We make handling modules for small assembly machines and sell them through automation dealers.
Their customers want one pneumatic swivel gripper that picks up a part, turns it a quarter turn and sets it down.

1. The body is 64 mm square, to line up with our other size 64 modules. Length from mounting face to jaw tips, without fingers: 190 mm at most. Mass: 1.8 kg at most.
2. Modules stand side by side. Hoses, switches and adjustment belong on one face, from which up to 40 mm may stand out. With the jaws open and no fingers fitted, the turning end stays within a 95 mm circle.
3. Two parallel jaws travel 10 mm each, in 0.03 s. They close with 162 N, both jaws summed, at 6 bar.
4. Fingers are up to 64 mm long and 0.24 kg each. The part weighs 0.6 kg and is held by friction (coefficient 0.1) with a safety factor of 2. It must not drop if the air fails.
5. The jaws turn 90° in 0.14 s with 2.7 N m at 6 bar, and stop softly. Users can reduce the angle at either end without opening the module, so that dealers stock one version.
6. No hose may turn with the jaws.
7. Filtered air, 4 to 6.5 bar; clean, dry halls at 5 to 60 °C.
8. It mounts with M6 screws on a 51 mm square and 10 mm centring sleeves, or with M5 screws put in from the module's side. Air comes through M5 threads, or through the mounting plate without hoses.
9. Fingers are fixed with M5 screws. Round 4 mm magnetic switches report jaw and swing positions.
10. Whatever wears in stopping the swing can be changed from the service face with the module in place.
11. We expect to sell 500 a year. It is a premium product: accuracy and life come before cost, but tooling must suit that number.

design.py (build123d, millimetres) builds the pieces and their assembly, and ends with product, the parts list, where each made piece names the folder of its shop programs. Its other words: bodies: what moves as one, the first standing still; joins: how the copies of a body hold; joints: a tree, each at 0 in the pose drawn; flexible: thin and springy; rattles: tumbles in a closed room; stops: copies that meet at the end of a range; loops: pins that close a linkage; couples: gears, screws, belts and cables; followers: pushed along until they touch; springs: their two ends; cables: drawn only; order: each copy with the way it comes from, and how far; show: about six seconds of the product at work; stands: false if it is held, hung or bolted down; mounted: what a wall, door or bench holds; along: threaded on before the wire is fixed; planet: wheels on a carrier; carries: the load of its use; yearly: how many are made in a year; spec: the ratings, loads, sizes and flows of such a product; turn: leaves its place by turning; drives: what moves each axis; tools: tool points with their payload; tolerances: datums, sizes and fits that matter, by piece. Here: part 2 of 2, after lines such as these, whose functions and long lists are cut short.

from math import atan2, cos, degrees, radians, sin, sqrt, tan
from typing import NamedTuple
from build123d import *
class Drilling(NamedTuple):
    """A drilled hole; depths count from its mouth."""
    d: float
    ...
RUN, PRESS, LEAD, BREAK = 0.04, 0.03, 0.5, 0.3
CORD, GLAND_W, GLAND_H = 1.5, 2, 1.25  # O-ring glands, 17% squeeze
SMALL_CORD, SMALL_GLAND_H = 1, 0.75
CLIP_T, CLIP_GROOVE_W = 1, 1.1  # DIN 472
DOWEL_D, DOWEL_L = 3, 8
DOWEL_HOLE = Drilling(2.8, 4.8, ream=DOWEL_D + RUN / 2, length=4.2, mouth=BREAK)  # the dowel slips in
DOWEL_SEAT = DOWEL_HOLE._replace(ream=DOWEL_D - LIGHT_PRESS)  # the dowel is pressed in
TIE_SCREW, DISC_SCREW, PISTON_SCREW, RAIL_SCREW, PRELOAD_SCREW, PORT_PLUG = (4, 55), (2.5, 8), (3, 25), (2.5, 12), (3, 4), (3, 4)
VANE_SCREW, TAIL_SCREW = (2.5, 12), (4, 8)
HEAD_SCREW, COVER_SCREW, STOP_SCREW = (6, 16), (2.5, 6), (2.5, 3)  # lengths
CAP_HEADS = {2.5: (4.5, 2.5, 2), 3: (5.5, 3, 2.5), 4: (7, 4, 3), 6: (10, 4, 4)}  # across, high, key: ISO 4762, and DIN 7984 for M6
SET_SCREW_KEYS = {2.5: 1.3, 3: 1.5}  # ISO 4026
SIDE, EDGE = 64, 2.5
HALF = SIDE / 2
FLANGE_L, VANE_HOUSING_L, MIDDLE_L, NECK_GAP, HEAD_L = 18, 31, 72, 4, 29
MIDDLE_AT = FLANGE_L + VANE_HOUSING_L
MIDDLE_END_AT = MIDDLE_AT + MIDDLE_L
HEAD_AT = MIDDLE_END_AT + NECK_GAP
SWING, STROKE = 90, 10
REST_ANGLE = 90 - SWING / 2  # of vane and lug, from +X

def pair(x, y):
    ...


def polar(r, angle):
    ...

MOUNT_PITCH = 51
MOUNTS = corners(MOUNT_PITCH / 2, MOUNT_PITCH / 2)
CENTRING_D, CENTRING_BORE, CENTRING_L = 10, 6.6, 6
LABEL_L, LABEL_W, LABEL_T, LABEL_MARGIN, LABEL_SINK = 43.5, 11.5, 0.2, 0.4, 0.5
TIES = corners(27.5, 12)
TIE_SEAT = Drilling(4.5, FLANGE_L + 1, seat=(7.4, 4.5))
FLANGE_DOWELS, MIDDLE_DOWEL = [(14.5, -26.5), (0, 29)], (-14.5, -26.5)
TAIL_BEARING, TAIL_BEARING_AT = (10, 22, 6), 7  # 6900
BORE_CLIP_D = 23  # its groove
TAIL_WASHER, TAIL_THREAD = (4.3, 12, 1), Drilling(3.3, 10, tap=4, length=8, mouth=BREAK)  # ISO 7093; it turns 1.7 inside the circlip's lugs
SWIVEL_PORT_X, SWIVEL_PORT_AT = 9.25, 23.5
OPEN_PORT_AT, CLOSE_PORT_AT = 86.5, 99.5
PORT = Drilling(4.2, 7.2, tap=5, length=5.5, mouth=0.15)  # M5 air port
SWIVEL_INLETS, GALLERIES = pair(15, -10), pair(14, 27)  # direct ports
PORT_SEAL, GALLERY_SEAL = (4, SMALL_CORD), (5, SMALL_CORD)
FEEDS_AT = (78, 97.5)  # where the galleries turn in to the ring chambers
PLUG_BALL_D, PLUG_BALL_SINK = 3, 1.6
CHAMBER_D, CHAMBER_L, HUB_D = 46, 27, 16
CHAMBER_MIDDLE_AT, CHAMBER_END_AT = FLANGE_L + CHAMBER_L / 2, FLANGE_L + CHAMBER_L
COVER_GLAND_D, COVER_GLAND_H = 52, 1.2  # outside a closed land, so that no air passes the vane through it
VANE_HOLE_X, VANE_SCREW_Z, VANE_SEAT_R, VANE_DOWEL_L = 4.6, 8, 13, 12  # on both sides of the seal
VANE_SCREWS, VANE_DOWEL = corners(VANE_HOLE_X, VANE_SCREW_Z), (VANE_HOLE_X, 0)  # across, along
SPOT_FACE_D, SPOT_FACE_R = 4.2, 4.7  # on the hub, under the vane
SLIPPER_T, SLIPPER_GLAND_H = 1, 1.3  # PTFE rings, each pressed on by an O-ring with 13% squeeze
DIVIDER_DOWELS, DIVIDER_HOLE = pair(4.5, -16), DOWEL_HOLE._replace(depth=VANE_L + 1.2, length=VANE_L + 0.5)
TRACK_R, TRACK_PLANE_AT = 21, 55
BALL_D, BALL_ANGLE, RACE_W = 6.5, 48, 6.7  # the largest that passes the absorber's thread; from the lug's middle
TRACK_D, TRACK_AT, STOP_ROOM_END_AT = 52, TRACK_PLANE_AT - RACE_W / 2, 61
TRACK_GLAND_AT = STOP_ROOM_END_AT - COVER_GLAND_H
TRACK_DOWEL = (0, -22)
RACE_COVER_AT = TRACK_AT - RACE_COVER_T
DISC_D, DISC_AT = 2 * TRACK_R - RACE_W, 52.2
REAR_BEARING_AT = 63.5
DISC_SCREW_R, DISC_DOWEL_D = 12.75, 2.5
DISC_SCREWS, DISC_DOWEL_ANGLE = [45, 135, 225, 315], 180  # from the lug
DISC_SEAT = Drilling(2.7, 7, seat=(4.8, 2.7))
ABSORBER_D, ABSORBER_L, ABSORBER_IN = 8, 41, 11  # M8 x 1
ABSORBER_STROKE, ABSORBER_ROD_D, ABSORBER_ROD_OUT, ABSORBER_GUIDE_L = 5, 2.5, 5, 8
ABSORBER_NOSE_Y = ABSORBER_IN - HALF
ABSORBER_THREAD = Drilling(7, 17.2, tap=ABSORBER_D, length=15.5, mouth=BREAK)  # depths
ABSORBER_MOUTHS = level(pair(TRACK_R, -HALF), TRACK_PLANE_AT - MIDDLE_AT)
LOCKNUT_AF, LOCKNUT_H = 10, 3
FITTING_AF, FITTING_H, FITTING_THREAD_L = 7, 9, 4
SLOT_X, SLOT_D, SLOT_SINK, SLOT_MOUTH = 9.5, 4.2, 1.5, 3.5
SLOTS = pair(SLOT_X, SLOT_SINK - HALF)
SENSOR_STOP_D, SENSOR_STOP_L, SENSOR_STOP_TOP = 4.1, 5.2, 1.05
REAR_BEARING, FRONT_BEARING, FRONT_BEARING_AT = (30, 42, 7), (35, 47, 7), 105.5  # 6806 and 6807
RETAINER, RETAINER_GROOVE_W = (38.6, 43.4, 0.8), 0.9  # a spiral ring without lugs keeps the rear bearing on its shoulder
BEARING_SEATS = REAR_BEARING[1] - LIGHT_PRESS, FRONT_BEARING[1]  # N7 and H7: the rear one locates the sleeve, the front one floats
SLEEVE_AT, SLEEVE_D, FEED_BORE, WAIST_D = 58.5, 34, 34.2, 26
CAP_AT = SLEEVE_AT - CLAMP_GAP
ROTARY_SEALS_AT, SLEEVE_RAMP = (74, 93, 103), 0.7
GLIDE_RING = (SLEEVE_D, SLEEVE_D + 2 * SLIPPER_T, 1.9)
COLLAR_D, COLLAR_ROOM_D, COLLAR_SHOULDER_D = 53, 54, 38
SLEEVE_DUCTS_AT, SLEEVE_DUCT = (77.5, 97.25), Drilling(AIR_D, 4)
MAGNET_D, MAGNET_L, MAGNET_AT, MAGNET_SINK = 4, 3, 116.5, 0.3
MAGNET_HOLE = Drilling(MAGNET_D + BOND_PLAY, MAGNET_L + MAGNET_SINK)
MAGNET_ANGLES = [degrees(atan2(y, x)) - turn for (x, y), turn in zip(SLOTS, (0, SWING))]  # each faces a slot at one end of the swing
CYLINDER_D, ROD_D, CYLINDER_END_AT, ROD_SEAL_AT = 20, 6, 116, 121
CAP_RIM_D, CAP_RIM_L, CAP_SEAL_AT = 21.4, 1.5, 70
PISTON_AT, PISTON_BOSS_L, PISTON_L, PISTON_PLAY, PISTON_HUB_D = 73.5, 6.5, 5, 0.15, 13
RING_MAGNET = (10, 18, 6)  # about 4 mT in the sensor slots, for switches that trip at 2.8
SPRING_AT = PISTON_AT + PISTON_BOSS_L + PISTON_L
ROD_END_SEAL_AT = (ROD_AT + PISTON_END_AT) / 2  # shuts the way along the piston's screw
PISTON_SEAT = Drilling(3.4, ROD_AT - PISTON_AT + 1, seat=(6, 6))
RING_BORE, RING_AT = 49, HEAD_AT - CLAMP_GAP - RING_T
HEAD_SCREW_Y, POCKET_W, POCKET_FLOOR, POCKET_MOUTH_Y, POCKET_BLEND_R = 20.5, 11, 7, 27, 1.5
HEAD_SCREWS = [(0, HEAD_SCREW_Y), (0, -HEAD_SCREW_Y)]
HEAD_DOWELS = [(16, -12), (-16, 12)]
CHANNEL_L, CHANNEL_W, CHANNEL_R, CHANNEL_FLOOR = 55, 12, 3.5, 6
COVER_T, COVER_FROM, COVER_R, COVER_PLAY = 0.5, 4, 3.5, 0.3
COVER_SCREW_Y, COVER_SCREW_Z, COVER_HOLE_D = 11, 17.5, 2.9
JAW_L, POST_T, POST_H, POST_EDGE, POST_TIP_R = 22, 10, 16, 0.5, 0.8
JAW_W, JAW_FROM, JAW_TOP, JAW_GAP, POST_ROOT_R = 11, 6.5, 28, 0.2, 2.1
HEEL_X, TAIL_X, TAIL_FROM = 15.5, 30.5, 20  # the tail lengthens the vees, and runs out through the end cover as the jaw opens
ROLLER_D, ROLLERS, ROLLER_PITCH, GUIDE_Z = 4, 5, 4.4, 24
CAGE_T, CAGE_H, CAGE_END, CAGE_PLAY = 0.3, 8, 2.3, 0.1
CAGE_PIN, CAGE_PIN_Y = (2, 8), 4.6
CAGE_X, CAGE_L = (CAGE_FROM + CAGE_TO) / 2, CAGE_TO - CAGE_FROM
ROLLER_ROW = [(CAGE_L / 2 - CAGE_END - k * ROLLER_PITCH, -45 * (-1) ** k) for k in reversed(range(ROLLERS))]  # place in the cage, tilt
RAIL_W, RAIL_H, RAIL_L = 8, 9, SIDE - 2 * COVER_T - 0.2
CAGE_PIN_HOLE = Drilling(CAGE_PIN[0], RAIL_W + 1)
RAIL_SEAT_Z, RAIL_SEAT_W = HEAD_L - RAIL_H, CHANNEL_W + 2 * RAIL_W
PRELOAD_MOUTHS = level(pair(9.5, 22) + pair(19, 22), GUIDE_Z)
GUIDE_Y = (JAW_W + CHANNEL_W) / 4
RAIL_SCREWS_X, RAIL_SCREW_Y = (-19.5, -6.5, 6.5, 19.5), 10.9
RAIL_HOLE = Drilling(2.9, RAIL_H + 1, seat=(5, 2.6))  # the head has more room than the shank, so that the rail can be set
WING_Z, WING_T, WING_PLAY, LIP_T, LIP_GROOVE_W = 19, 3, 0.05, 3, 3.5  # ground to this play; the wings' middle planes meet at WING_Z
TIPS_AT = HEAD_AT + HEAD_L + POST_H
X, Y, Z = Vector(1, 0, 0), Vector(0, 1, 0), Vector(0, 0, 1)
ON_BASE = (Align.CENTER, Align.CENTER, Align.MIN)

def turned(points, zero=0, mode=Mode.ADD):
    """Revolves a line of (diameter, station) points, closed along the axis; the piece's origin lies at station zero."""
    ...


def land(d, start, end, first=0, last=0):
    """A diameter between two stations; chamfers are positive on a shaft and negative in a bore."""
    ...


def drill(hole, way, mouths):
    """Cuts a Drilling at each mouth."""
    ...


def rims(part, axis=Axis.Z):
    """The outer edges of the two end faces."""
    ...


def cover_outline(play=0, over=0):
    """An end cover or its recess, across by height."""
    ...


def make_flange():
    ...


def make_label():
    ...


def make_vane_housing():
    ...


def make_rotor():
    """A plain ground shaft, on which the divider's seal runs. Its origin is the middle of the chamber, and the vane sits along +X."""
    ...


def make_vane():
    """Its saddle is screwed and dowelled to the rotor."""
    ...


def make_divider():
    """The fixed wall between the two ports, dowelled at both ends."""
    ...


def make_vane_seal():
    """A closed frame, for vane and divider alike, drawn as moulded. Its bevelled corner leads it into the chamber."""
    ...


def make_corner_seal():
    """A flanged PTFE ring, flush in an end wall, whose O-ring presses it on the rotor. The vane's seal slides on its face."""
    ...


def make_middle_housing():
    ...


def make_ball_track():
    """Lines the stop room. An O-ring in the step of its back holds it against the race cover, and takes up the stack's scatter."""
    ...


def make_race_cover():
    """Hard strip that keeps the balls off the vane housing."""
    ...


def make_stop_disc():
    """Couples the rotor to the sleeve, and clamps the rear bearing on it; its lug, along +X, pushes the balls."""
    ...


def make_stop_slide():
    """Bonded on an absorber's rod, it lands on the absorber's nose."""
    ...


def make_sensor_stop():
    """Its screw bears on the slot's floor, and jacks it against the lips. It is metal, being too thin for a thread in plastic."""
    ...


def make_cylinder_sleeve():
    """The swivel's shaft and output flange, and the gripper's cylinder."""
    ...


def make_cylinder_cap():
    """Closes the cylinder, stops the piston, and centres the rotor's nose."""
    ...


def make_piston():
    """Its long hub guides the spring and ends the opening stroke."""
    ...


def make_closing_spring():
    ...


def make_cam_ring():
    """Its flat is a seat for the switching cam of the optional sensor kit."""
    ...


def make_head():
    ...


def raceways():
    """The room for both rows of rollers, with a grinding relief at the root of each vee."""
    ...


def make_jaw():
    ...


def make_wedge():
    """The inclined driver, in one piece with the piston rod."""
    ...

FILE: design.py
def make_guide_rail():
    """One flank of the crossed-roller guide."""
    with BuildPart() as rail:
        with Locations((0, (CHANNEL_W + RAIL_W) / 2, RAIL_SEAT_Z)):
            Box(RAIL_L, RAIL_W, RAIL_H, align=ON_BASE)
        chamfer(rims(rail), BREAK)
        extrude(raceways(), RAIL_L, both=True, mode=Mode.SUBTRACT)
        drill(RAIL_HOLE, -Z, [(x, RAIL_SCREW_Y, HEAD_L) for x in RAIL_SCREWS_X])
        drill(CAGE_PIN_HOLE, Y, [(0, CHANNEL_W / 2, GUIDE_Z)])
    return rail.part


def make_end_cover():
    """Shuts the channel round the jaw's tail; its two tongues reach into the vees, and stop the roller cages."""
    with BuildPart() as cover:
        extrude(cover_outline(COVER_PLAY), COVER_T)
        with Locations(*pair(COVER_SCREW_Y, COVER_SCREW_Z)):
            Hole(COVER_HOLE_D / 2)
        with BuildSketch() as window:
            with Locations((0, TAIL_FROM - COVER_PLAY)):
                RectangleRounded(JAW_W + 2 * COVER_PLAY, HEAD_L, LEAD, align=(Align.CENTER, Align.MIN))
            with Locations(*pair(JAW_W / 2 + COVER_PLAY, GUIDE_Z)):
                Rectangle(ROLLER_D - 2 * COVER_PLAY, ROLLER_D - 2 * COVER_PLAY, rotation=45, mode=Mode.SUBTRACT)
            fillet(window.vertices().sort_by_distance((0, GUIDE_Z, 0))[:2], LEAD)
        extrude(amount=COVER_T, mode=Mode.SUBTRACT)
    return cover.part


# Bought parts

def hexagon(across_flats, z=0):
    with BuildSketch(Plane.XY.offset(z)) as sketch:
        RegularPolygon(across_flats / 2, 6, major_radius=False)
    return sketch.sketch


def make_cap_screw(d, length):
    head_d, head_h, key = CAP_HEADS[d]
    with BuildPart() as screw:
        turned(land(d, -length, 0, 0.12 * d) + land(head_d, 0, head_h, 0, 0.1 * head_h))
        extrude(hexagon(key, head_h), -0.55 * head_h, mode=Mode.SUBTRACT)
    return screw.part


def make_set_screw(d, length):
    with BuildPart() as screw:
        turned(land(d, -length, 0, 0.12 * d))
        extrude(hexagon(SET_SCREW_KEYS[d]), -0.4 * length, mode=Mode.SUBTRACT)
    return screw.part


def make_pin(d, length):
    with BuildPart() as pin:
        turned(land(d, 0, length, 0.1 * d, 0.1 * d))
    return pin.part


def make_bush(bore, outside, length):
    with BuildPart() as bush:
        turned(land(outside, 0, length, BREAK, BREAK))
        Hole(bore / 2)
    return bush.part


def make_ball(d):
    with BuildPart() as ball:
        Sphere(d / 2)
    return ball.part


def make_o_ring(bore, cord=CORD):
    """Drawn round, as sold: it reaches into its gland's walls by its squeeze."""
    with BuildPart() as ring:
        Torus((bore + cord) / 2, cord / 2)
    return ring.part


def make_plain_ring(bore, outside, width):
    with BuildPart() as ring:
        Cylinder(outside / 2, width)
        Hole(bore / 2)
    return ring.part


def make_spiral_ring():
    bore, outside, thickness = RETAINER
    with BuildPart() as ring:
        Cylinder(outside / 2, thickness)
        Hole(bore / 2)
        Box(3, outside, thickness, align=(Align.CENTER, Align.MIN, Align.CENTER), mode=Mode.SUBTRACT)
    return ring.part


def make_inner_ring(bore, outside, width):
    with BuildPart() as ring:
        Cylinder((bore + 0.32 * (outside - bore)) / 2, width, align=ON_BASE)
        turned(land(bore, 0, width, -BREAK, -BREAK), mode=Mode.SUBTRACT)
    return ring.part


def make_outer_ring(bore, outside, width):
    """In one with its balls and its sunk shields."""
    with BuildPart() as ring:
        turned(land(outside, 0, width, BREAK, BREAK))
        Hole((bore + 0.32 * (outside - bore) + RUN) / 2)
        with Locations((0, 0, 0), (0, 0, width)):
            Cylinder((outside - 0.3 * (outside - bore)) / 2, 2 * BREAK, mode=Mode.SUBTRACT)
    return ring.part


def make_circlip(bore, outside, eye_r):
    with BuildPart() as clip:
        with BuildSketch():
            Circle(outside / 2)
            Circle(bore / 2, mode=Mode.SUBTRACT)
            with Locations(*pair(2.4, eye_r)):
                Circle(1.6)
                Circle(0.75, mode=Mode.SUBTRACT)
            Rectangle(2, outside, align=(Align.CENTER, Align.MIN), mode=Mode.SUBTRACT)
        extrude(amount=CLIP_T)
    return clip.part


def make_absorber():
    """Its nose, on z = 0, is the swivel's hard stop."""
    end_d, end_l, seam_d, seam_w, flats, filler_d = 7, 3, 6.2, 0.8, 6.5, 4
    end_at = ABSORBER_L - end_l
    with BuildPart() as body:
        turned(land(ABSORBER_D, 0, end_at - seam_w, LEAD, LEAD) + land(seam_d, end_at - seam_w, end_at) + land(end_d, end_at, ABSORBER_L, BREAK, BREAK))
        with Locations((0, flats / 2 + 1, ABSORBER_L), (0, -flats / 2 - 1, ABSORBER_L)):
            Box(end_d, 2, 4, mode=Mode.SUBTRACT)
        turned([(1, ABSORBER_L - 2), (1.4, ABSORBER_L - 1.2), (filler_d - 0.6, ABSORBER_L - 0.8), (filler_d, ABSORBER_L)], mode=Mode.SUBTRACT)  # the sealed filler
        turned(land(ABSORBER_ROD_D + RUN, 0, ABSORBER_GUIDE_L) + land(4 + RUN, ABSORBER_GUIDE_L, ABSORBER_GUIDE_L + ABSORBER_STROKE + 3), mode=Mode.SUBTRACT)
    return body.part


def make_absorber_rod():
    """Drawn pushed right in."""
    inside = ABSORBER_GUIDE_L + ABSORBER_STROKE
    with BuildPart() as rod:
        turned(land(ABSORBER_ROD_D, -ABSORBER_ROD_OUT, inside, 0.2) + land(4, inside, inside + 2.5))
    return rod.part


def make_locknut():
    with BuildPart() as nut:
        extrude(hexagon(LOCKNUT_AF), LOCKNUT_H)
        turned([(LOCKNUT_AF - 0.2, 0), (LOCKNUT_AF + 1.1, 0.5), (LOCKNUT_AF + 1.1, LOCKNUT_H - 0.5), (LOCKNUT_AF - 0.2, LOCKNUT_H)], mode=Mode.INTERSECT)
        Hole(ABSORBER_D / 2)
    return nut.part


def make_air_fitting():
    """M5 outside and inside, with notched corners."""
    over = FITTING_AF + 1.2
    notches = [point for z in (2, 3.5, 5, 6.5) for point in ((over, z - 0.55), (FITTING_AF + 0.1, z), (over, z + 0.55))]
    with BuildPart() as fitting:
        extrude(hexagon(FITTING_AF, 0.8), FITTING_H - 0.8)
        turned([(over, 0), *notches, (over, FITTING_H - 1.5), (FITTING_AF - 0.1, FITTING_H - 0.9), (FITTING_AF - 0.1, FITTING_H)], mode=Mode.INTERSECT)
        turned(land(PORT.tap, -FITTING_THREAD_L, 0, LEAD) + land(FITTING_AF + 0.6, 0, 0.8))
        drill(Drilling(PORT.tap, 5, mouth=0.15), -Z, [(0, 0, FITTING_H)])
        Hole(1)
    return fitting.part


def make_roller_cage():
    """Cut to length from strip; drawn flat, without the claws that keep its rollers."""
    with BuildPart() as cage:
        Box(CAGE_L, CAGE_T, CAGE_H)
        for tilt in (45, -45):
            with Locations(*((x, 0) for x, _ in ROLLER_ROW)):
                Cylinder(ROLLER_D / 2 + RUN, 2 * ROLLER_D, rotation=(tilt, 0, 0), mode=Mode.SUBTRACT)
    return cage.part


def make_roller():
    with BuildPart() as roller:
        Cylinder(ROLLER_D / 2, ROLLER_D - 0.1)
    return roller.part


def at(station, x=0, y=0, turn=0):
    """A place in the stack, which hangs from its mounting face."""
    return Pos(0, 0, TIPS_AT) * Rot(0, 180, 0) * Pos(x, y, station) * Rot(0, 0, turn)


def spot(station, x=0, y=0):
    return [round(v, 3) for v in at(station, x, y).position]


FLIP, OUTWARD = Rot(180, 0, 0), Rot(90, 0, 0)  # +Z toward the mounting face, and out of the label face
SENSOR_STOP_AT = MIDDLE_END_AT - SENSOR_STOP_L / 2
SENSOR_STOP_RISE = sqrt((SLOT_D ** 2 - SENSOR_STOP_D ** 2) / 4 + SENSOR_STOP_TOP ** 2) - SENSOR_STOP_TOP  # up against the lips
STOP_SCREW_RISE = STOP_SCREW[1] - sqrt((SLOT_D / 2) ** 2 - (0.38 * STOP_SCREW[0]) ** 2)  # its flat point stands on the round floor
SLIDES = [(TRACK_R, ABSORBER_NOSE_Y), (-TRACK_R, ABSORBER_NOSE_Y + ABSORBER_STROKE)]
DOWELS = [*((FLANGE_L, p) for p in FLANGE_DOWELS), *((CHAMBER_END_AT, p) for p in DIVIDER_DOWELS), (MIDDLE_AT, MIDDLE_DOWEL), (RACE_COVER_AT, TRACK_DOWEL),
          *((FLANGE_L, p) for p in DIVIDER_DOWELS), *((HEAD_AT, p) for p in HEAD_DOWELS)]

if __name__ == "__main__":
    sides = [at(HEAD_AT, turn=turn) for turn in (0, 180)]
    rows = [(side * Pos(CAGE_X, flank * GUIDE_Y, GUIDE_Z), flank) for side in sides for flank in (1, -1)]
    walls = [at(CHAMBER_MIDDLE_AT) * Rot(turn, 0, 0) * Pos(0, 0, CHAMBER_L / 2) for turn in (180, 0)]
    on_vane, vane_seal = at(CHAMBER_MIDDLE_AT, turn=REST_ANGLE + 90), make_vane_seal()
    jaw, rail, cage, roller, cover = make_jaw(), make_guide_rail(), make_roller_cage(), make_roller(), make_end_cover()
    absorber, absorber_rod, slide, locknut = make_absorber(), make_absorber_rod(), make_stop_slide(), make_locknut()
    fitting, sensor_stop, corner_seal, dowel = make_air_fitting(), make_sensor_stop(), make_corner_seal(), make_pin(DOWEL_D, DOWEL_L)
    tie_screw, head_screw, cover_screw, disc_screw, rail_screw = (make_cap_screw(*size) for size in (TIE_SCREW, HEAD_SCREW, COVER_SCREW, DISC_SCREW, RAIL_SCREW))
    assembly = Compound(children=[
        at(0) * make_flange(),  # Flange-1
        at(FLANGE_L / 2, 0, LABEL_SINK - HALF) * OUTWARD * make_label(),  # Label-1
        at(FLANGE_L) * make_vane_housing(),  # Vane housing-1
        at(MIDDLE_AT) * make_middle_housing(),  # Middle housing-1
        *[at(TIE_SEAT.seat[1], *p) * FLIP * tie_screw for p in TIES],  # Tie screw
        *[at(s - DOWEL_L / 2, *p) * dowel for s, p in DOWELS],  # Dowel
        *[at(-CENTRING_L / 2, *p) * make_bush(CENTRING_BORE, CENTRING_D, CENTRING_L) for p in MOUNTS[:2]],  # Centring sleeve
        *[at(SMALL_GLAND_H - SMALL_CORD / 2, *p) * make_o_ring(*PORT_SEAL) for p in SWIVEL_INLETS + GALLERIES],  # Port seal
        *[at(SMALL_CORD, *p) * FLIP * make_set_screw(*PORT_PLUG) for p in SWIVEL_INLETS + GALLERIES],  # Port plug
        *[at(s, *p) * make_o_ring(*GALLERY_SEAL) for s in (FLANGE_L + SMALL_GLAND_H / 2, MIDDLE_AT - SMALL_GLAND_H / 2) for p in GALLERIES],  # Gallery seal
        *[at(s, x, HALF - PLUG_BALL_SINK) * make_ball(PLUG_BALL_D) for (x, _), s in zip(GALLERIES, FEEDS_AT)],  # Plug ball
        *[at(SWIVEL_PORT_AT, *p) * OUTWARD * Rot(0, 0, 45) * fitting for p in pair(SWIVEL_PORT_X, -HALF)],  # Air fitting
        at(FLANGE_L - COVER_GLAND_H / 2) * make_o_ring(COVER_GLAND_D - 2 * CORD),  # Chamber seal-1
        at(CHAMBER_MIDDLE_AT, turn=REST_ANGLE) * make_rotor(),  # Rotor-1
        on_vane * make_vane(),  # Vane-1
        *[on_vane * Pos(x, -VANE_SEAT_R, z) * OUTWARD * make_cap_screw(*VANE_SCREW) for x, z in VANE_SCREWS],  # Vane screw
        on_vane * Pos(VANE_DOWEL[0], DOWEL_L / 2 - SPOT_FACE_R, VANE_DOWEL[1]) * OUTWARD * make_pin(DOWEL_D, VANE_DOWEL_L),  # Vane dowel-1
        on_vane * vane_seal,  # Vane seal-1
        *[wall * corner_seal for wall in walls],  # Corner seal
        *[wall * Pos(0, 0, SLIPPER_T + GLAND_W / 2) * make_o_ring(HUB_D + 2 * SLIPPER_T) for wall in walls],  # Shaft seal
        at(CHAMBER_MIDDLE_AT) * make_divider(),  # Divider-1
        at(CHAMBER_MIDDLE_AT) * vane_seal,  # Divider seal-1
        at(TAIL_BEARING_AT) * make_outer_ring(*TAIL_BEARING),  # Tail bearing-1
        at(TAIL_BEARING_AT) * make_inner_ring(*TAIL_BEARING),  # Tail bearing inner-1
        at(TAIL_BEARING_AT - CLIP_T) * make_circlip(19, BORE_CLIP_D, 9),  # Bore circlip-1
        at(TAIL_BEARING_AT - TAIL_WASHER[2] / 2) * make_plain_ring(*TAIL_WASHER),  # Tail washer-1
        at(TAIL_BEARING_AT - TAIL_WASHER[2]) * FLIP * make_cap_screw(*TAIL_SCREW),  # Tail screw-1
        at(RACE_COVER_AT) * make_race_cover(),  # Race cover-1
        at(TRACK_AT) * make_ball_track(),  # Ball track-1
        at(TRACK_GLAND_AT + COVER_GLAND_H / 2) * make_o_ring(TRACK_D - 2 * CORD),  # Track O-ring-1
        at(DISC_AT, turn=REST_ANGLE) * make_stop_disc(),  # Stop disc-1
        *[at(DISC_AT + DISC_SEAT.seat[1], *polar(DISC_SCREW_R, REST_ANGLE + a)) * FLIP * disc_screw for a in DISC_SCREWS],  # Disc screw
        at(SLEEVE_AT - DOWEL_L / 2, *polar(DISC_SCREW_R, REST_ANGLE + DISC_DOWEL_ANGLE)) * make_pin(DISC_DOWEL_D, DOWEL_L),  # Disc dowel-1
        *[at(TRACK_PLANE_AT, *polar(TRACK_R, REST_ANGLE + side * BALL_ANGLE)) * make_ball(BALL_D) for side in (-1, 1)],  # Stop ball
        *[at(TRACK_PLANE_AT, *p) * OUTWARD * FLIP * slide for p in SLIDES],  # Stop slide
        *[at(TRACK_PLANE_AT, *p) * OUTWARD * absorber_rod for p in SLIDES],  # Absorber rod
        *[at(TRACK_PLANE_AT, *p) * OUTWARD * Rot(0, 0, turn) * absorber for p, turn in zip(pair(TRACK_R, ABSORBER_NOSE_Y), (30, 0))],  # Absorber
        *[at(TRACK_PLANE_AT, *p) * OUTWARD * Rot(0, 0, turn) * locknut for p, turn in zip(pair(TRACK_R, -HALF), (25, 0))],  # Locknut
        *[at(SENSOR_STOP_AT, x, y - SENSOR_STOP_RISE) * sensor_stop for x, y in SLOTS],  # Sensor stop
        *[at(SENSOR_STOP_AT, x, y - STOP_SCREW_RISE) * OUTWARD * make_set_screw(*STOP_SCREW) for x, y in SLOTS],  # Sensor stop screw
        at(REAR_BEARING_AT - RETAINER[2] / 2) * make_spiral_ring(),  # Retaining ring-1
        at(REAR_BEARING_AT) * make_outer_ring(*REAR_BEARING),  # Rear bearing-1
        at(REAR_BEARING_AT) * make_inner_ring(*REAR_BEARING),  # Rear bearing inner-1
        at(FRONT_BEARING_AT) * make_outer_ring(*FRONT_BEARING),  # Front bearing-1
        at(FRONT_BEARING_AT) * make_inner_ring(*FRONT_BEARING),  # Front bearing inner-1
        *[at(s) * make_o_ring(GLIDE_RING[1]) for s in ROTARY_SEALS_AT],  # Rotary seal
        *[at(s) * make_plain_ring(*GLIDE_RING) for s in ROTARY_SEALS_AT],  # Glide ring
        at(SLEEVE_AT) * make_cylinder_sleeve(),  # Cylinder sleeve-1
        *[at(MAGNET_AT, *polar(COLLAR_D / 2 - MAGNET_HOLE.depth, a), a + 90) * OUTWARD * make_pin(MAGNET_D, MAGNET_L) for a in MAGNET_ANGLES],  # Swivel magnet
        at(CAP_AT) * make_cylinder_cap(),  # Cylinder cap-1
        *[at(s) * make_o_ring(CYLINDER_D - 2 * CORD) for s in (CAP_SEAL_AT, SPRING_AT - PISTON_L / 2)],  # Cylinder seal
        *[at(s) * make_o_ring(ROD_D) for s in (ROD_SEAL_AT, ROD_END_SEAL_AT)],  # Rod seal
        at(PISTON_AT) * make_piston(),  # Piston-1
        at(SPRING_AT - PISTON_L - RING_MAGNET[2]) * make_bush(*RING_MAGNET),  # Piston magnet-1
        at(PISTON_AT + PISTON_SEAT.seat[1]) * FLIP * make_cap_screw(*PISTON_SCREW),  # Piston screw-1
        at(SPRING_AT) * make_closing_spring(),  # Closing spring-1
        at(RING_AT) * make_cam_ring(),  # Cam ring-1
        at(HEAD_AT) * make_head(),  # Head-1
        *[at(HEAD_AT + POCKET_FLOOR, *p) * head_screw for p in HEAD_SCREWS],  # Head screw
        at(HEAD_AT) * make_wedge(),  # Wedge-1
        *[side * jaw for side in sides],  # Jaw
        *[side * rail for side in sides],  # Guide rail
        *[side * Pos(x, RAIL_SCREW_Y, HEAD_L - RAIL_HOLE.seat[1]) * rail_screw for side in sides for x in RAIL_SCREWS_X],  # Rail screw
        *[at(HEAD_AT + z, x, RAIL_SEAT_W / 2 + PRELOAD_SCREW[1]) * OUTWARD * FLIP * make_set_screw(*PRELOAD_SCREW) for x, _, z in PRELOAD_MOUTHS],  # Preload screw
        *[side * Pos(0, CAGE_PIN_Y + CAGE_PIN[1], GUIDE_Z) * OUTWARD * make_pin(*CAGE_PIN) for side in sides],  # Cage pin
        *[row * cage for row, _ in rows],  # Roller cage
        *[row * Pos(x, 0) * Rot(flank * tilt, 0, 0) * roller for row, flank in rows for x, tilt in ROLLER_ROW],  # Roller
        *[side * Location(Plane.YZ.offset(HALF - COVER_T)) * cover for side in sides],  # End cover
        *[side * Pos(HALF, y, COVER_SCREW_Z) * Rot(0, 90, 0) * cover_screw for side in sides for y in (COVER_SCREW_Y, -COVER_SCREW_Y)],  # Cover screw
    ])


def copies(name, *numbers):
    return [f"{name}-{n}" for n in numbers]


def made(name, material, finish, **more):
    return {name: {"folder": name.lower().replace(" ", "_"), "material": material, "finish": finish, **more}}


def thread(male, d, pitch, start, end):
    return {"male": male, "d": d, "pitch": pitch, "from": [0, 0, start], "to": [0, 0, end]}


def screw(standard, size):
    return f"{standard} M{size[0]}x{size[1]}"


def o_ring(bore, cord=CORD):
    return {"bought": f"ORING {bore:g}x{cord:g}", "material": "rubber NBR"}


def located(place, z, d, zone):
    """A bore's position tolerance, at a point on its wall."""
    return {"at": [place[0] + d / 2, place[1], z], "position": zone}


def toleranced(face_z, *bores):
    """A housing's datums are its joint face and the first two of these bores."""
    return {"general": "ISO 2768-mK", "datums": [[0, EDGE - HALF, face_z], *(bore["at"] for bore in bores[:2])], "features": list(bores)}


def put(names, way=None, travel=None):
    return {"put": [names] if isinstance(names, str) else names, **({"from": way, "travel": travel} if way else {})}


ALUMINIUM, CASE_STEEL, ANODISED = "aluminium 6061-T6", "case-hardening steel 16MnCr5", "#a9a47e anodised aluminium"
ABSORBER = "miniature hydraulic shock absorber M8x1, stroke 5 mm, 2 J, spring return, integral stop"
ROLLER_SET = f"linear crossed-roller bearing cage with {ROLLERS} rollers of {ROLLER_D} mm, pitch {ROLLER_PITCH}"
ABOVE, BELOW, FRONT, BACK, LEFT, RIGHT = [0, 0, 1], [0, 0, -1], [0, -1, 0], [0, 1, 0], [-1, 0, 0], [1, 0, 0]
ROWS = [(1, "left jaw", "Jaw-1", LEFT, 1), (2, "left jaw", "Jaw-1", LEFT, -1), (3, "right jaw", "Jaw-2", RIGHT, -1), (4, "right jaw", "Jaw-2", RIGHT, 1)]
ROLLER_COPIES = [(ROLLERS * (row[0] - 1) + n, *row, *place) for row in ROWS for n, place in enumerate(ROLLER_ROW, 1)]
LOCKED_SCREWS = [("Tie screw", 4, "Middle housing-1"), ("Port plug", 4, "Flange-1"), ("Disc screw", 4, "Cylinder sleeve-1"), ("Head screw", 2, "Cylinder sleeve-1"),
                 ("Vane screw", 4, "Rotor-1"), ("Tail screw", 1, "Rotor-1"), ("Piston screw", 1, "Wedge-1"),
                 ("Rail screw", 8, "Head-1"), ("Preload screw", 4, "Head-1"), ("Cover screw", 4, "Head-1")]
BALL_WAYS_OUT = [0, 180 - REST_ANGLE - BALL_ANGLE]  # round the race to an absorber's hole
VANE_WAY = [*polar(1, 180 - REST_ANGLE), 0]
FINGER_L = 64  # the longest that the gripper is rated for
WING_X = 7  # a point on each wing's middle plane
SEAT_ZONE, PAIR_ZONE = 0.03, 0.02  # position tolerances: to keep the swivel's bearing seats in line, and to let both flange dowels in
TAIL_SEAT = located((0, 0), TAIL_BEARING_AT + TAIL_BEARING[2] / 2, TAIL_BEARING[1], SEAT_ZONE)
REAR_SEAT, FRONT_SEAT = (located((0, 0), station + size[2] / 2 - MIDDLE_AT, d, SEAT_ZONE)
                         for station, size, d in zip((REAR_BEARING_AT, FRONT_BEARING_AT), (REAR_BEARING, FRONT_BEARING), BEARING_SEATS))

product = {
    "name": "Pneumatic gripper-swivel module GSM-P 64-AS-S-90",
    "yearly": 500,
    "pieces": {
        **made("Flange", ALUMINIUM, ANODISED),
        **made("Label", "PET", "#17336e plastic"),
        **made("Vane housing", ALUMINIUM, ANODISED),
        **made("Rotor", "alloy steel 42CrMo4", "nickel"),
        **made("Vane", ALUMINIUM, ANODISED),
        **made("Vane seal", "rubber NBR", "black rubber"),
        **made("Corner seal", "PTFE", "white plastic", flexible=True),
        **made("Divider", ALUMINIUM, ANODISED),
        **made("Divider seal", "rubber NBR", "black rubber", folder="vane_seal"),
        **made("Middle housing", ALUMINIUM, ANODISED, threads=[
            {"male": False, "d": ABSORBER_D, "pitch": 1, "from": [x, y, z], "to": [x, y + ABSORBER_THREAD.length, z]} for x, y, z in ABSORBER_MOUTHS]),
        **made("Ball track", CASE_STEEL, "steel"),
        **made("Race cover", "spring steel", "steel"),
        **made("Stop disc", CASE_STEEL, "steel"),
        **made("Stop slide", CASE_STEEL, "steel"),
        **made("Sensor stop", ALUMINIUM, "#1c1c1c anodised aluminium"),
        **made("Cylinder sleeve", "aluminium 7075-T6", ANODISED),
        **made("Cylinder cap", ALUMINIUM, "anodised aluminium"),
        **made("Piston", ALUMINIUM, ANODISED),
        **made("Closing spring", "spring steel", "steel"),
        **made("Cam ring", ALUMINIUM, ANODISED),
        **made("Head", ALUMINIUM, ANODISED),
        **made("Wedge", CASE_STEEL, "steel"),
        **made("Jaw", CASE_STEEL, "blackened steel"),
        **made("Guide rail", "tool steel O1", "steel"),
        **made("End cover", "stainless spring steel 301", "stainless steel"),
        "Absorber": {"bought": ABSORBER, "material": "steel", "finish": "blackened steel", "grams": 10,
                     "threads": [thread(True, ABSORBER_D, 1, 0, ABSORBER_L - 4)]},
        "Absorber rod": {"bought": ABSORBER, "material": "steel", "finish": "chrome", "grams": 1},

        "Locknut": {"bought": "thin hexagon nut M8x1, 10 across flats", "material": "steel", "finish": "zinc steel", "grams": 0.9,
                    "threads": [thread(False, ABSORBER_D, 1, 0, LOCKNUT_H)]},
        "Air fitting": {"bought": "pneumatic throttle fitting M5 male to M5 female, with sealing ring", "material": "brass", "finish": "nickel", "grams": 2.6,
                        "threads": [thread(True, PORT.tap, 0.8, 0, -FITTING_THREAD_L)]},
        "Tail bearing": {"bought": "BEARING 6900"},
        "Tail bearing inner": {"bought": "BEARING 6900"},
        "Rear bearing": {"bought": "ball bearing 6806-2Z, 30x42x7", "material": "steel", "finish": "steel", "grams": 16},
        "Rear bearing inner": {"bought": "ball bearing 6806-2Z, 30x42x7", "material": "steel", "finish": "steel", "grams": 8},
        "Front bearing": {"bought": "ball bearing 6807-2Z, 35x47x7", "material": "steel", "finish": "steel", "grams": 18},
        "Front bearing inner": {"bought": "ball bearing 6807-2Z, 35x47x7", "material": "steel", "finish": "steel", "grams": 9},
        "Roller cage": {"bought": ROLLER_SET, "material": "brass", "finish": "brass", "grams": 0.3},
        "Roller": {"bought": ROLLER_SET, "material": "bearing steel 100Cr6", "finish": "steel", "grams": 0.38},
        "Bore circlip": {"bought": "circlip DIN 472 22x1", "material": "spring steel", "finish": "blackened steel", "grams": 1, "flexible": True},
        "Retaining ring": {"bought": "single-turn spiral retaining ring for a 42 bore, 0.8 thick", "material": "spring steel", "finish": "steel", "grams": 1.9, "flexible": True},
        "Tail washer": {"bought": "large washer ISO 7093 M4", "material": "steel", "finish": "zinc steel", "grams": 0.8},
        "Cage pin": {"bought": f"spring pin ISO 8752 {CAGE_PIN[0]}x{CAGE_PIN[1]}", "material": "spring steel", "finish": "steel", "grams": 0.1},
        "Centring sleeve": {"bought": "centring sleeve 10 x 6 for M6", "material": "steel", "finish": "steel", "grams": 2},
        "Piston magnet": {"bought": "neodymium ring magnet 18x10x6, N52", "material": "neodymium", "finish": "nickel", "grams": 7.9},
        "Swivel magnet": {"bought": f"MAGNET {MAGNET_D}x{MAGNET_L}"},
        "Stop ball": {"bought": f"BALL {BALL_D}", "rattles": True},  # they roll free in the closed race until the lug pushes them
        "Plug ball": {"bought": f"BALL {PLUG_BALL_D}"},
        "Dowel": {"bought": f"ISO2338 {DOWEL_D}x{DOWEL_L}"},
        "Disc dowel": {"bought": f"ISO2338 {DISC_DOWEL_D}x{DOWEL_L}"},
        "Vane dowel": {"bought": f"ISO2338 {DOWEL_D}x{VANE_DOWEL_L}"},
        "Vane screw": {"bought": screw("ISO4762", VANE_SCREW)},
        "Tail screw": {"bought": screw("ISO4762", TAIL_SCREW)},
        "Tie screw": {"bought": screw("ISO4762", TIE_SCREW)},
        "Disc screw": {"bought": screw("ISO4762", DISC_SCREW)},
        "Rail screw": {"bought": screw("ISO4762", RAIL_SCREW)},
        "Cover screw": {"bought": screw("ISO4762", COVER_SCREW), "finish": "stainless steel"},
        "Piston screw": {"bought": screw("ISO4762", PISTON_SCREW)},
        "Head screw": {"bought": screw("low-head socket cap screw DIN 7984", HEAD_SCREW), "material": "steel", "finish": "blackened steel", "grams": 5.5,
                       "threads": [thread(True, HEAD_SCREW[0], 1, 0, -HEAD_SCREW[1])]},
        "Preload screw": {"bought": screw("ISO4026", PRELOAD_SCREW)},
        "Port plug": {"bought": screw("ISO4026", PORT_PLUG)},
        "Sensor stop screw": {"bought": screw("ISO4026", STOP_SCREW), "finish": "blackened steel"},
        "Chamber seal": o_ring(COVER_GLAND_D - 2 * CORD),
        "Shaft seal": o_ring(HUB_D + 2 * SLIPPER_T),
        "Track O-ring": o_ring(TRACK_D - 2 * CORD),
        "Rotary seal": o_ring(GLIDE_RING[1]),
        "Glide ring": {"bought": "PTFE slipper seal ring 34x36x1.9", "material": "PTFE", "finish": "white plastic", "grams": 0.45, "flexible": True},  # folded into its groove
        "Cylinder seal": o_ring(CYLINDER_D - 2 * CORD),
        "Rod seal": o_ring(ROD_D),
        "Gallery seal": o_ring(*GALLERY_SEAL),
        "Port seal": o_ring(*PORT_SEAL),
    },
    "bodies": {
        "housing": ["Flange-1", "Vane housing-1", "Middle housing-1"],
        "head": ["Rotor-1", "Vane-1", *copies("Vane screw", 1, 2, 3, 4), "Vane dowel-1", "Vane seal-1", "Tail washer-1", "Tail screw-1",
                 "Tail bearing inner-1", "Rear bearing inner-1", "Front bearing inner-1",
                 "Stop disc-1", *copies("Disc screw", 1, 2, 3, 4), "Disc dowel-1",
                 *copies("Stop ball", 1, 2),  # loose: the lug only pushes the one ahead of it
                 "Cylinder sleeve-1", *copies("Swivel magnet", 1, 2), "Cylinder cap-1", "Cylinder seal-1", "Rod seal-1", "Closing spring-1", "Cam ring-1",
                 "Head-1", *copies("Dowel", 9, 10), *copies("Head screw", 1, 2), *copies("Guide rail", 1, 2), *copies("Rail screw", *range(1, 9)),
                 *copies("Cage pin", 1, 2), *copies("Preload screw", 1, 2, 3, 4), *copies("End cover", 1, 2), *copies("Cover screw", 1, 2, 3, 4)],
        "piston": ["Piston-1", "Cylinder seal-2", "Rod seal-2", "Piston magnet-1", "Piston screw-1", "Wedge-1"],
        **{f"cage {k}": [f"Roller cage-{k}"] for k, *_ in ROWS},
        **{f"roller {n}": [f"Roller-{n}"] for n, *_ in ROLLER_COPIES},
        "left jaw": ["Jaw-1"],
        "right jaw": ["Jaw-2"],
        "left slide": ["Stop slide-1", "Absorber rod-1"],
        "right slide": ["Stop slide-2", "Absorber rod-2"],
    },
    "joins": [
        ["Label-1", "Flange-1", "glue"],
        # These are only pushed in by hand, until the mounting plate shuts them in
        *[[name, "Flange-1", "press"] for name in copies("Centring sleeve", 1, 2) + copies("Port seal", 1, 2, 3, 4)],
        *[[name, "Vane housing-1", "press"] for name in [*copies("Dowel", *range(1, 7)), "Corner seal-2"]],
        *[[name, "Flange-1", "press"] for name in [*copies("Dowel", 7, 8), "Corner seal-1"]],
        ["Vane dowel-1", "Rotor-1", "press"],
        *[[f"Cage pin-{k}", f"Guide rail-{k}", "press"] for k in (1, 2)],
        *[[name, "Middle housing-1", "press"] for name in ["Rear bearing-1", *copies("Plug ball", 1, 2)]],
        *[[name, "Cylinder sleeve-1", "press"] for name in ["Disc dowel-1", "Front bearing inner-1", *copies("Dowel", 9, 10)]],
        *[[name, "Cylinder sleeve-1", "glue"] for name in ["Cam ring-1", *copies("Swivel magnet", 1, 2)]],
        ["Piston magnet-1", "Piston-1", "glue"],
        *[[f"Stop slide-{k}", f"Absorber rod-{k}", "glue"] for k in (1, 2)],
        # Medium threadlocker, which also seals the plugs, and lets go under a key
        *[[name, nut, "glue"] for kind, count, nut in LOCKED_SCREWS for name in copies(kind, *range(1, count + 1))],
    ],
    "tolerances": {
        "Flange": toleranced(FLANGE_L, *(located(p, FLANGE_L - DOWEL_L / 4, DOWEL_HOLE.ream, PAIR_ZONE) for p in FLANGE_DOWELS), TAIL_SEAT),
        "Vane housing": toleranced(0, *(located(p, DOWEL_L / 4, DOWEL_SEAT.ream, PAIR_ZONE) for p in FLANGE_DOWELS),
                                   located(MIDDLE_DOWEL, VANE_HOUSING_L - DOWEL_L / 4, DOWEL_SEAT.ream, SEAT_ZONE)),
        "Middle housing": toleranced(0, REAR_SEAT, located(MIDDLE_DOWEL, DOWEL_L / 4, DOWEL_HOLE.ream, SEAT_ZONE), FRONT_SEAT),
    },
    "joints": [
        {"name": "swivel", "type": "hinge", "on": "housing", "moves": "head", "at": spot(FRONT_BEARING_AT), "axis": BELOW, "range": [0, SWING]},
        {"name": "grip", "type": "slide", "on": "head", "moves": "piston", "at": spot(SPRING_AT), "axis": BELOW, "range": [0, STROKE]},
        {"name": "left jaw", "type": "slide", "on": "head", "moves": "left jaw", "at": spot(HEAD_AT + GUIDE_Z, CAGE_X), "axis": LEFT, "range": [0, STROKE]},
        {"name": "right jaw", "type": "slide", "on": "head", "moves": "right jaw", "at": spot(HEAD_AT + GUIDE_Z, -CAGE_X), "axis": RIGHT, "range": [0, STROKE]},
        *[{"name": f"cage {k}", "type": "slide", "on": "head", "moves": f"cage {k}", "at": spot(HEAD_AT + GUIDE_Z, -way[0] * CAGE_X, flank * GUIDE_Y),
           "axis": way, "range": [0, STROKE / 2]} for k, _, _, way, flank in ROWS],
        *[{"name": f"roller {n}", "type": "hinge", "on": f"cage {k}", "moves": f"roller {n}", "at": spot(HEAD_AT + GUIDE_Z, -way[0] * (CAGE_X + x), flank * GUIDE_Y),
           "axis": [0, -flank * sin(radians(tilt)), -cos(radians(tilt))]} for n, k, _, _, way, flank, x, tilt in ROLLER_COPIES],
        {"name": "left absorber", "type": "slide", "on": "housing", "moves": "left slide", "at": spot(TRACK_PLANE_AT, *SLIDES[0]), "axis": BACK, "range": [0, ABSORBER_STROKE]},
        {"name": "right absorber", "type": "slide", "on": "housing", "moves": "right slide", "at": spot(TRACK_PLANE_AT, *SLIDES[1]), "axis": BACK, "range": [-ABSORBER_STROKE, 0]},
    ],
    "drives": [  # rated at 6 bar, peak at 6.5
        {"joint": "swivel", "by": ["Vane housing-1", "Rotor-1"], "rated": 2.7, "peak": 2.9, "speed": 640, "brake": False},
        {"joint": "grip", "by": ["Cylinder sleeve-1", "Piston-1"], "rated": 162, "peak": 162, "speed": 330, "brake": False},  # closing, at the jaws when nearly closed, with the regulator at 6 bar at most; wide open they give up to 192 N; it opens with 60 N
    ],
    "tools": [{"on": "Head-1", "at": spot(TIPS_AT), "payload_kg": 0.6}],
    "stops": [
        {"joint": "swivel", "at": 0, "between": ["Stop ball-1", "Stop slide-1"]},
        {"joint": "swivel", "at": SWING, "between": ["Stop ball-2", "Stop slide-2"]},
        {"joint": "grip", "at": 0, "between": ["Piston-1", "Cylinder cap-1"]},
        {"joint": "grip", "at": STROKE, "between": ["Piston-1", "Cylinder sleeve-1"]},
        {"joint": "left absorber", "at": 0, "between": ["Stop slide-1", "Absorber-1"]},
        {"joint": "right absorber", "at": -ABSORBER_STROKE, "between": ["Stop slide-2", "Absorber-2"]},
    ],
    "loops": [  # each is a flat wing in a T-slot, not a pin
        {"between": ["left jaw", "piston"], "type": "slot", "at": spot(HEAD_AT + WING_Z - WING_X, WING_X), "axis": BACK, "along": [-1, 0, 1]},
        {"between": ["right jaw", "piston"], "type": "slot", "at": spot(HEAD_AT + WING_Z - WING_X, -WING_X), "axis": BACK, "along": [1, 0, 1]},
    ],
    "couples": [  # the rollers roll between jaw and rail, and take their cage half the way
        *[{"follows": f"cage {k}", "drive": joint, "ratio": 0.5, "between": [f"Roller-{ROLLERS * k}", name], "friction": True, "planet": True}
          for k, joint, name, *_ in ROWS],
        *[{"follows": f"roller {n}", "drive": joint, "ratio": -way[0] * flank * degrees(1 / ROLLER_D), "between": [f"Roller-{n}", name], "friction": True, "planet": True}
          for n, _, joint, name, way, flank, *_ in ROLLER_COPIES],
    ],
    "followers": [
        {"joint": "left absorber", "between": ["Stop slide-1", "Stop ball-1"], "toward": 1},
        {"joint": "right absorber", "between": ["Stop slide-2", "Stop ball-2"], "toward": 1},
    ],
    "springs": [{"copy": "Closing spring-1", "from": ["piston", spot(SPRING_AT)], "to": ["head", spot(CYLINDER_END_AT)]}],
    # No electrics: air at 6 bar from two outside 5/2 valves drives both axes, and no hose crosses the swivel.
    # A regulator ahead of the gripper's valve and a check valve in its closing line come in the box.
    # An emergency stop vents the valves, and the spring and the shut-in air keep the grip. The 24 V magnetic switches for the slots are sold apart.
    "cables": [],
    "order": [
        {"group": "jaw set", "steps": [put("Wedge-1"), put("Jaw-1", [-1, 0, 1], 30), put("Jaw-2", [1, 0, 1], 30)]},
        *[{"group": f"rail {k}", "steps": [put(f"Guide rail-{k}"), put(f"Cage pin-{k}", way, 12)]} for k, way in ((1, BACK), (2, FRONT))],
        {"group": "gripper head", "steps": [
            put("Head-1"), put("@jaw set", BELOW, 60), put("@rail 1", LEFT, 70), put("@rail 2", LEFT, 70), put(copies("Rail screw", *range(1, 9)), BELOW, 35),
            *[put([f"Roller cage-{k}", *(f"Roller-{n}" for n, row, *_ in ROLLER_COPIES if row == k)], way, 35) for k, _, _, way, _ in ROWS],
            put(copies("Preload screw", 1, 2, 3, 4), BACK, 15),  # the rear rail's screws are tightened only once these are set
            put("End cover-1", LEFT, 10), put(copies("Cover screw", 1, 2), LEFT, 15), put("End cover-2", RIGHT, 10), put(copies("Cover screw", 3, 4), RIGHT, 15)]},
        {"group": "sealed piston", "steps": [put("Piston-1"), put("Cylinder seal-2", ABOVE, 15), put("Rod seal-2", BELOW, 10), put("Piston magnet-1", ABOVE, 10)]},
        {"group": "sealed cap", "steps": [put("Cylinder cap-1"), put("Cylinder seal-1", BELOW, 10)]},
        {"group": "gripper", "steps": [
            put("Cylinder sleeve-1"), put("Rod seal-1", BELOW, 10), put("Cam ring-1", BELOW, 10), put(copies("Dowel", 9, 10), BELOW, 10), put("Disc dowel-1", ABOVE, 10),
            put(["Front bearing-1", "Front bearing inner-1"], ABOVE, 65),
            *[put(f"Swivel magnet-{k}", [*polar(1, 180 - a), 0], 10) for k, a in enumerate(MAGNET_ANGLES, 1)],
            put("@gripper head", BELOW, 35), put(copies("Head screw", 1, 2), BELOW, 60),
            put("Closing spring-1", ABOVE, 70), put("@sealed piston", ABOVE, 60), put("Piston screw-1", ABOVE, 60), put("@sealed cap", ABOVE, 25)]},
        {"group": "sealed divider", "steps": [put("Divider-1"), put("Divider seal-1", LEFT, 15)]},
        {"group": "sealed vane", "steps": [put("Vane-1"), put("Vane seal-1", [*polar(1, 90 - REST_ANGLE), 0], 15)]},
        {"group": "sealed rotor", "steps": [
            put("Rotor-1"), put("Vane dowel-1", VANE_WAY, 15), put("@sealed vane", VANE_WAY, 20), put(copies("Vane screw", 1, 2, 3, 4), VANE_WAY, 25)]},
        {"group": "vane drive", "steps": [
            put("Vane housing-1"), put(copies("Dowel", 1, 2, 3, 4), ABOVE, 40), put(copies("Dowel", 5, 6), BELOW, 15),
            put("Shaft seal-2", ABOVE, 35), put("Corner seal-2", ABOVE, 35), put("@sealed divider", ABOVE, 40), put("@sealed rotor", ABOVE, 55),
            put(copies("Gallery seal", 1, 2), ABOVE, 20), put(copies("Gallery seal", 3, 4), BELOW, 20)]},
        {"group": "sealed flange", "steps": [
            put("Flange-1"), put(["Chamber seal-1", "Shaft seal-1", *copies("Dowel", 7, 8)], BELOW, 10), put("Corner seal-1", BELOW, 10)]},
        *[{"group": f"damper {k}", "steps": [put([f"Absorber-{k}", f"Absorber rod-{k}"]), put(f"Stop slide-{k}", BACK, 10)]} for k in (1, 2)],
        put("Middle housing-1"), put(copies("Plug ball", 1, 2), BACK, 10),
        put("Rotary seal-2", BELOW, 35), put("Rotary seal-3", BELOW, 25), put("Rotary seal-1", ABOVE, 30),
        put("Glide ring-2", BELOW, 35), put("Glide ring-3", BELOW, 25), put("Glide ring-1", ABOVE, 30),
        put(["Rear bearing-1", "Rear bearing inner-1"], ABOVE, 25), put("Retaining ring-1", ABOVE, 20),
        put("@gripper", BELOW, 75),
        put("Track O-ring-1", ABOVE, 20), put("Ball track-1", ABOVE, 20),
        put("Stop disc-1", ABOVE, 20), put(copies("Disc screw", 1, 2, 3, 4), ABOVE, 20), put("Race cover-1", ABOVE, 10),
        put("@vane drive", ABOVE, 25), put("@sealed flange", ABOVE, 25), put(copies("Tie screw", 1, 2, 3, 4), ABOVE, 65),
        put(["Tail bearing-1", "Tail bearing inner-1"], ABOVE, 20), put("Bore circlip-1", ABOVE, 15), put("Tail washer-1", ABOVE, 15), put("Tail screw-1", ABOVE, 20),
        *[{**put(f"Stop ball-{n}", FRONT, 40), "turn": {"at": spot(TRACK_PLANE_AT), "axis": BELOW, "angle": angle}} for n, angle in enumerate(BALL_WAYS_OUT, 1)],
        put("@damper 1", FRONT, 40), put("@damper 2", FRONT, 40), put(copies("Locknut", 1, 2), FRONT, 35),
        put(copies("Port plug", 1, 2, 3, 4), ABOVE, 10), put(copies("Port seal", 1, 2, 3, 4) + copies("Centring sleeve", 1, 2), ABOVE, 10),
        put(copies("Air fitting", 1, 2), FRONT, 15), put(copies("Sensor stop", 1, 2), BELOW, 60), put(copies("Sensor stop screw", 1, 2), FRONT, 10),
        put("Label-1", FRONT, 10),
    ],
    "show": [
        {"move": {"grip": STROKE}, "seconds": 0.7}, {"move": {"grip": 0}, "seconds": 0.7}, {"move": {"swivel": SWING}, "seconds": 1.5},
        {"move": {"grip": STROKE}, "seconds": 0.7}, {"move": {"swivel": 0}, "seconds": 1.5}, {"move": {"grip": 0}, "seconds": 0.7},
    ],
    "carries": [{"on": copies("Jaw", 1, 2), "newtons": 11}],  # a workpiece of 0.6 kg and two fingers of 0.24 kg
    "stands": False,
    "mounted": ["Flange-1"],
    "spec": {
        "grams": 1510,
        "mates": [["Middle housing-1", "M5"], ["Vane housing-1", "M5"], ["Flange-1", f"holes {MOUNT_PITCH}"], ["Flange-1", "M6"], ["Jaw-1", "M5"]],
        "work": [{"drive": "grip", "by": "fluid", "out": joint, "travel": STROKE, "newtons": 81, "rated": 219}  # air and spring, less the seals; 162 N is both jaws summed
                 for joint in ("left jaw", "right jaw")],
        "loads": [{"in": "Vane housing-1", "bar": 6.5}, {"in": "Cylinder sleeve-1", "bar": 6.5}, {"joint": "swivel", "newton_metres": 2.7},
                  {"on": "Jaw-1", "newtons": 81, "way": LEFT, "at": spot(HEAD_AT + HEAD_L + FINGER_L, JAW_L - POST_T)}],
        "flows": [
            *[{"of": "air", "bar": 6, "bore": 2, "in": spot(SWIVEL_PORT_AT, side * SWIVEL_PORT_X, 2 - HALF - FITTING_H),
               "out": spot(CHAMBER_MIDDLE_AT, side * HUB_D, 0)} for side in (1, -1)],
            {"of": "air", "bar": 6, "bore": 1.5, "in": spot(OPEN_PORT_AT, 0, 2 - HALF), "out": spot(SLEEVE_DUCTS_AT[0], 0, -CYLINDER_D / 2)},
            {"of": "air", "bar": 6, "bore": 1.5, "in": spot(CLOSE_PORT_AT, 0, 2 - HALF), "out": spot(SLEEVE_DUCTS_AT[1], 0, 0.4 - CYLINDER_D / 2)},
        ],
    },
}
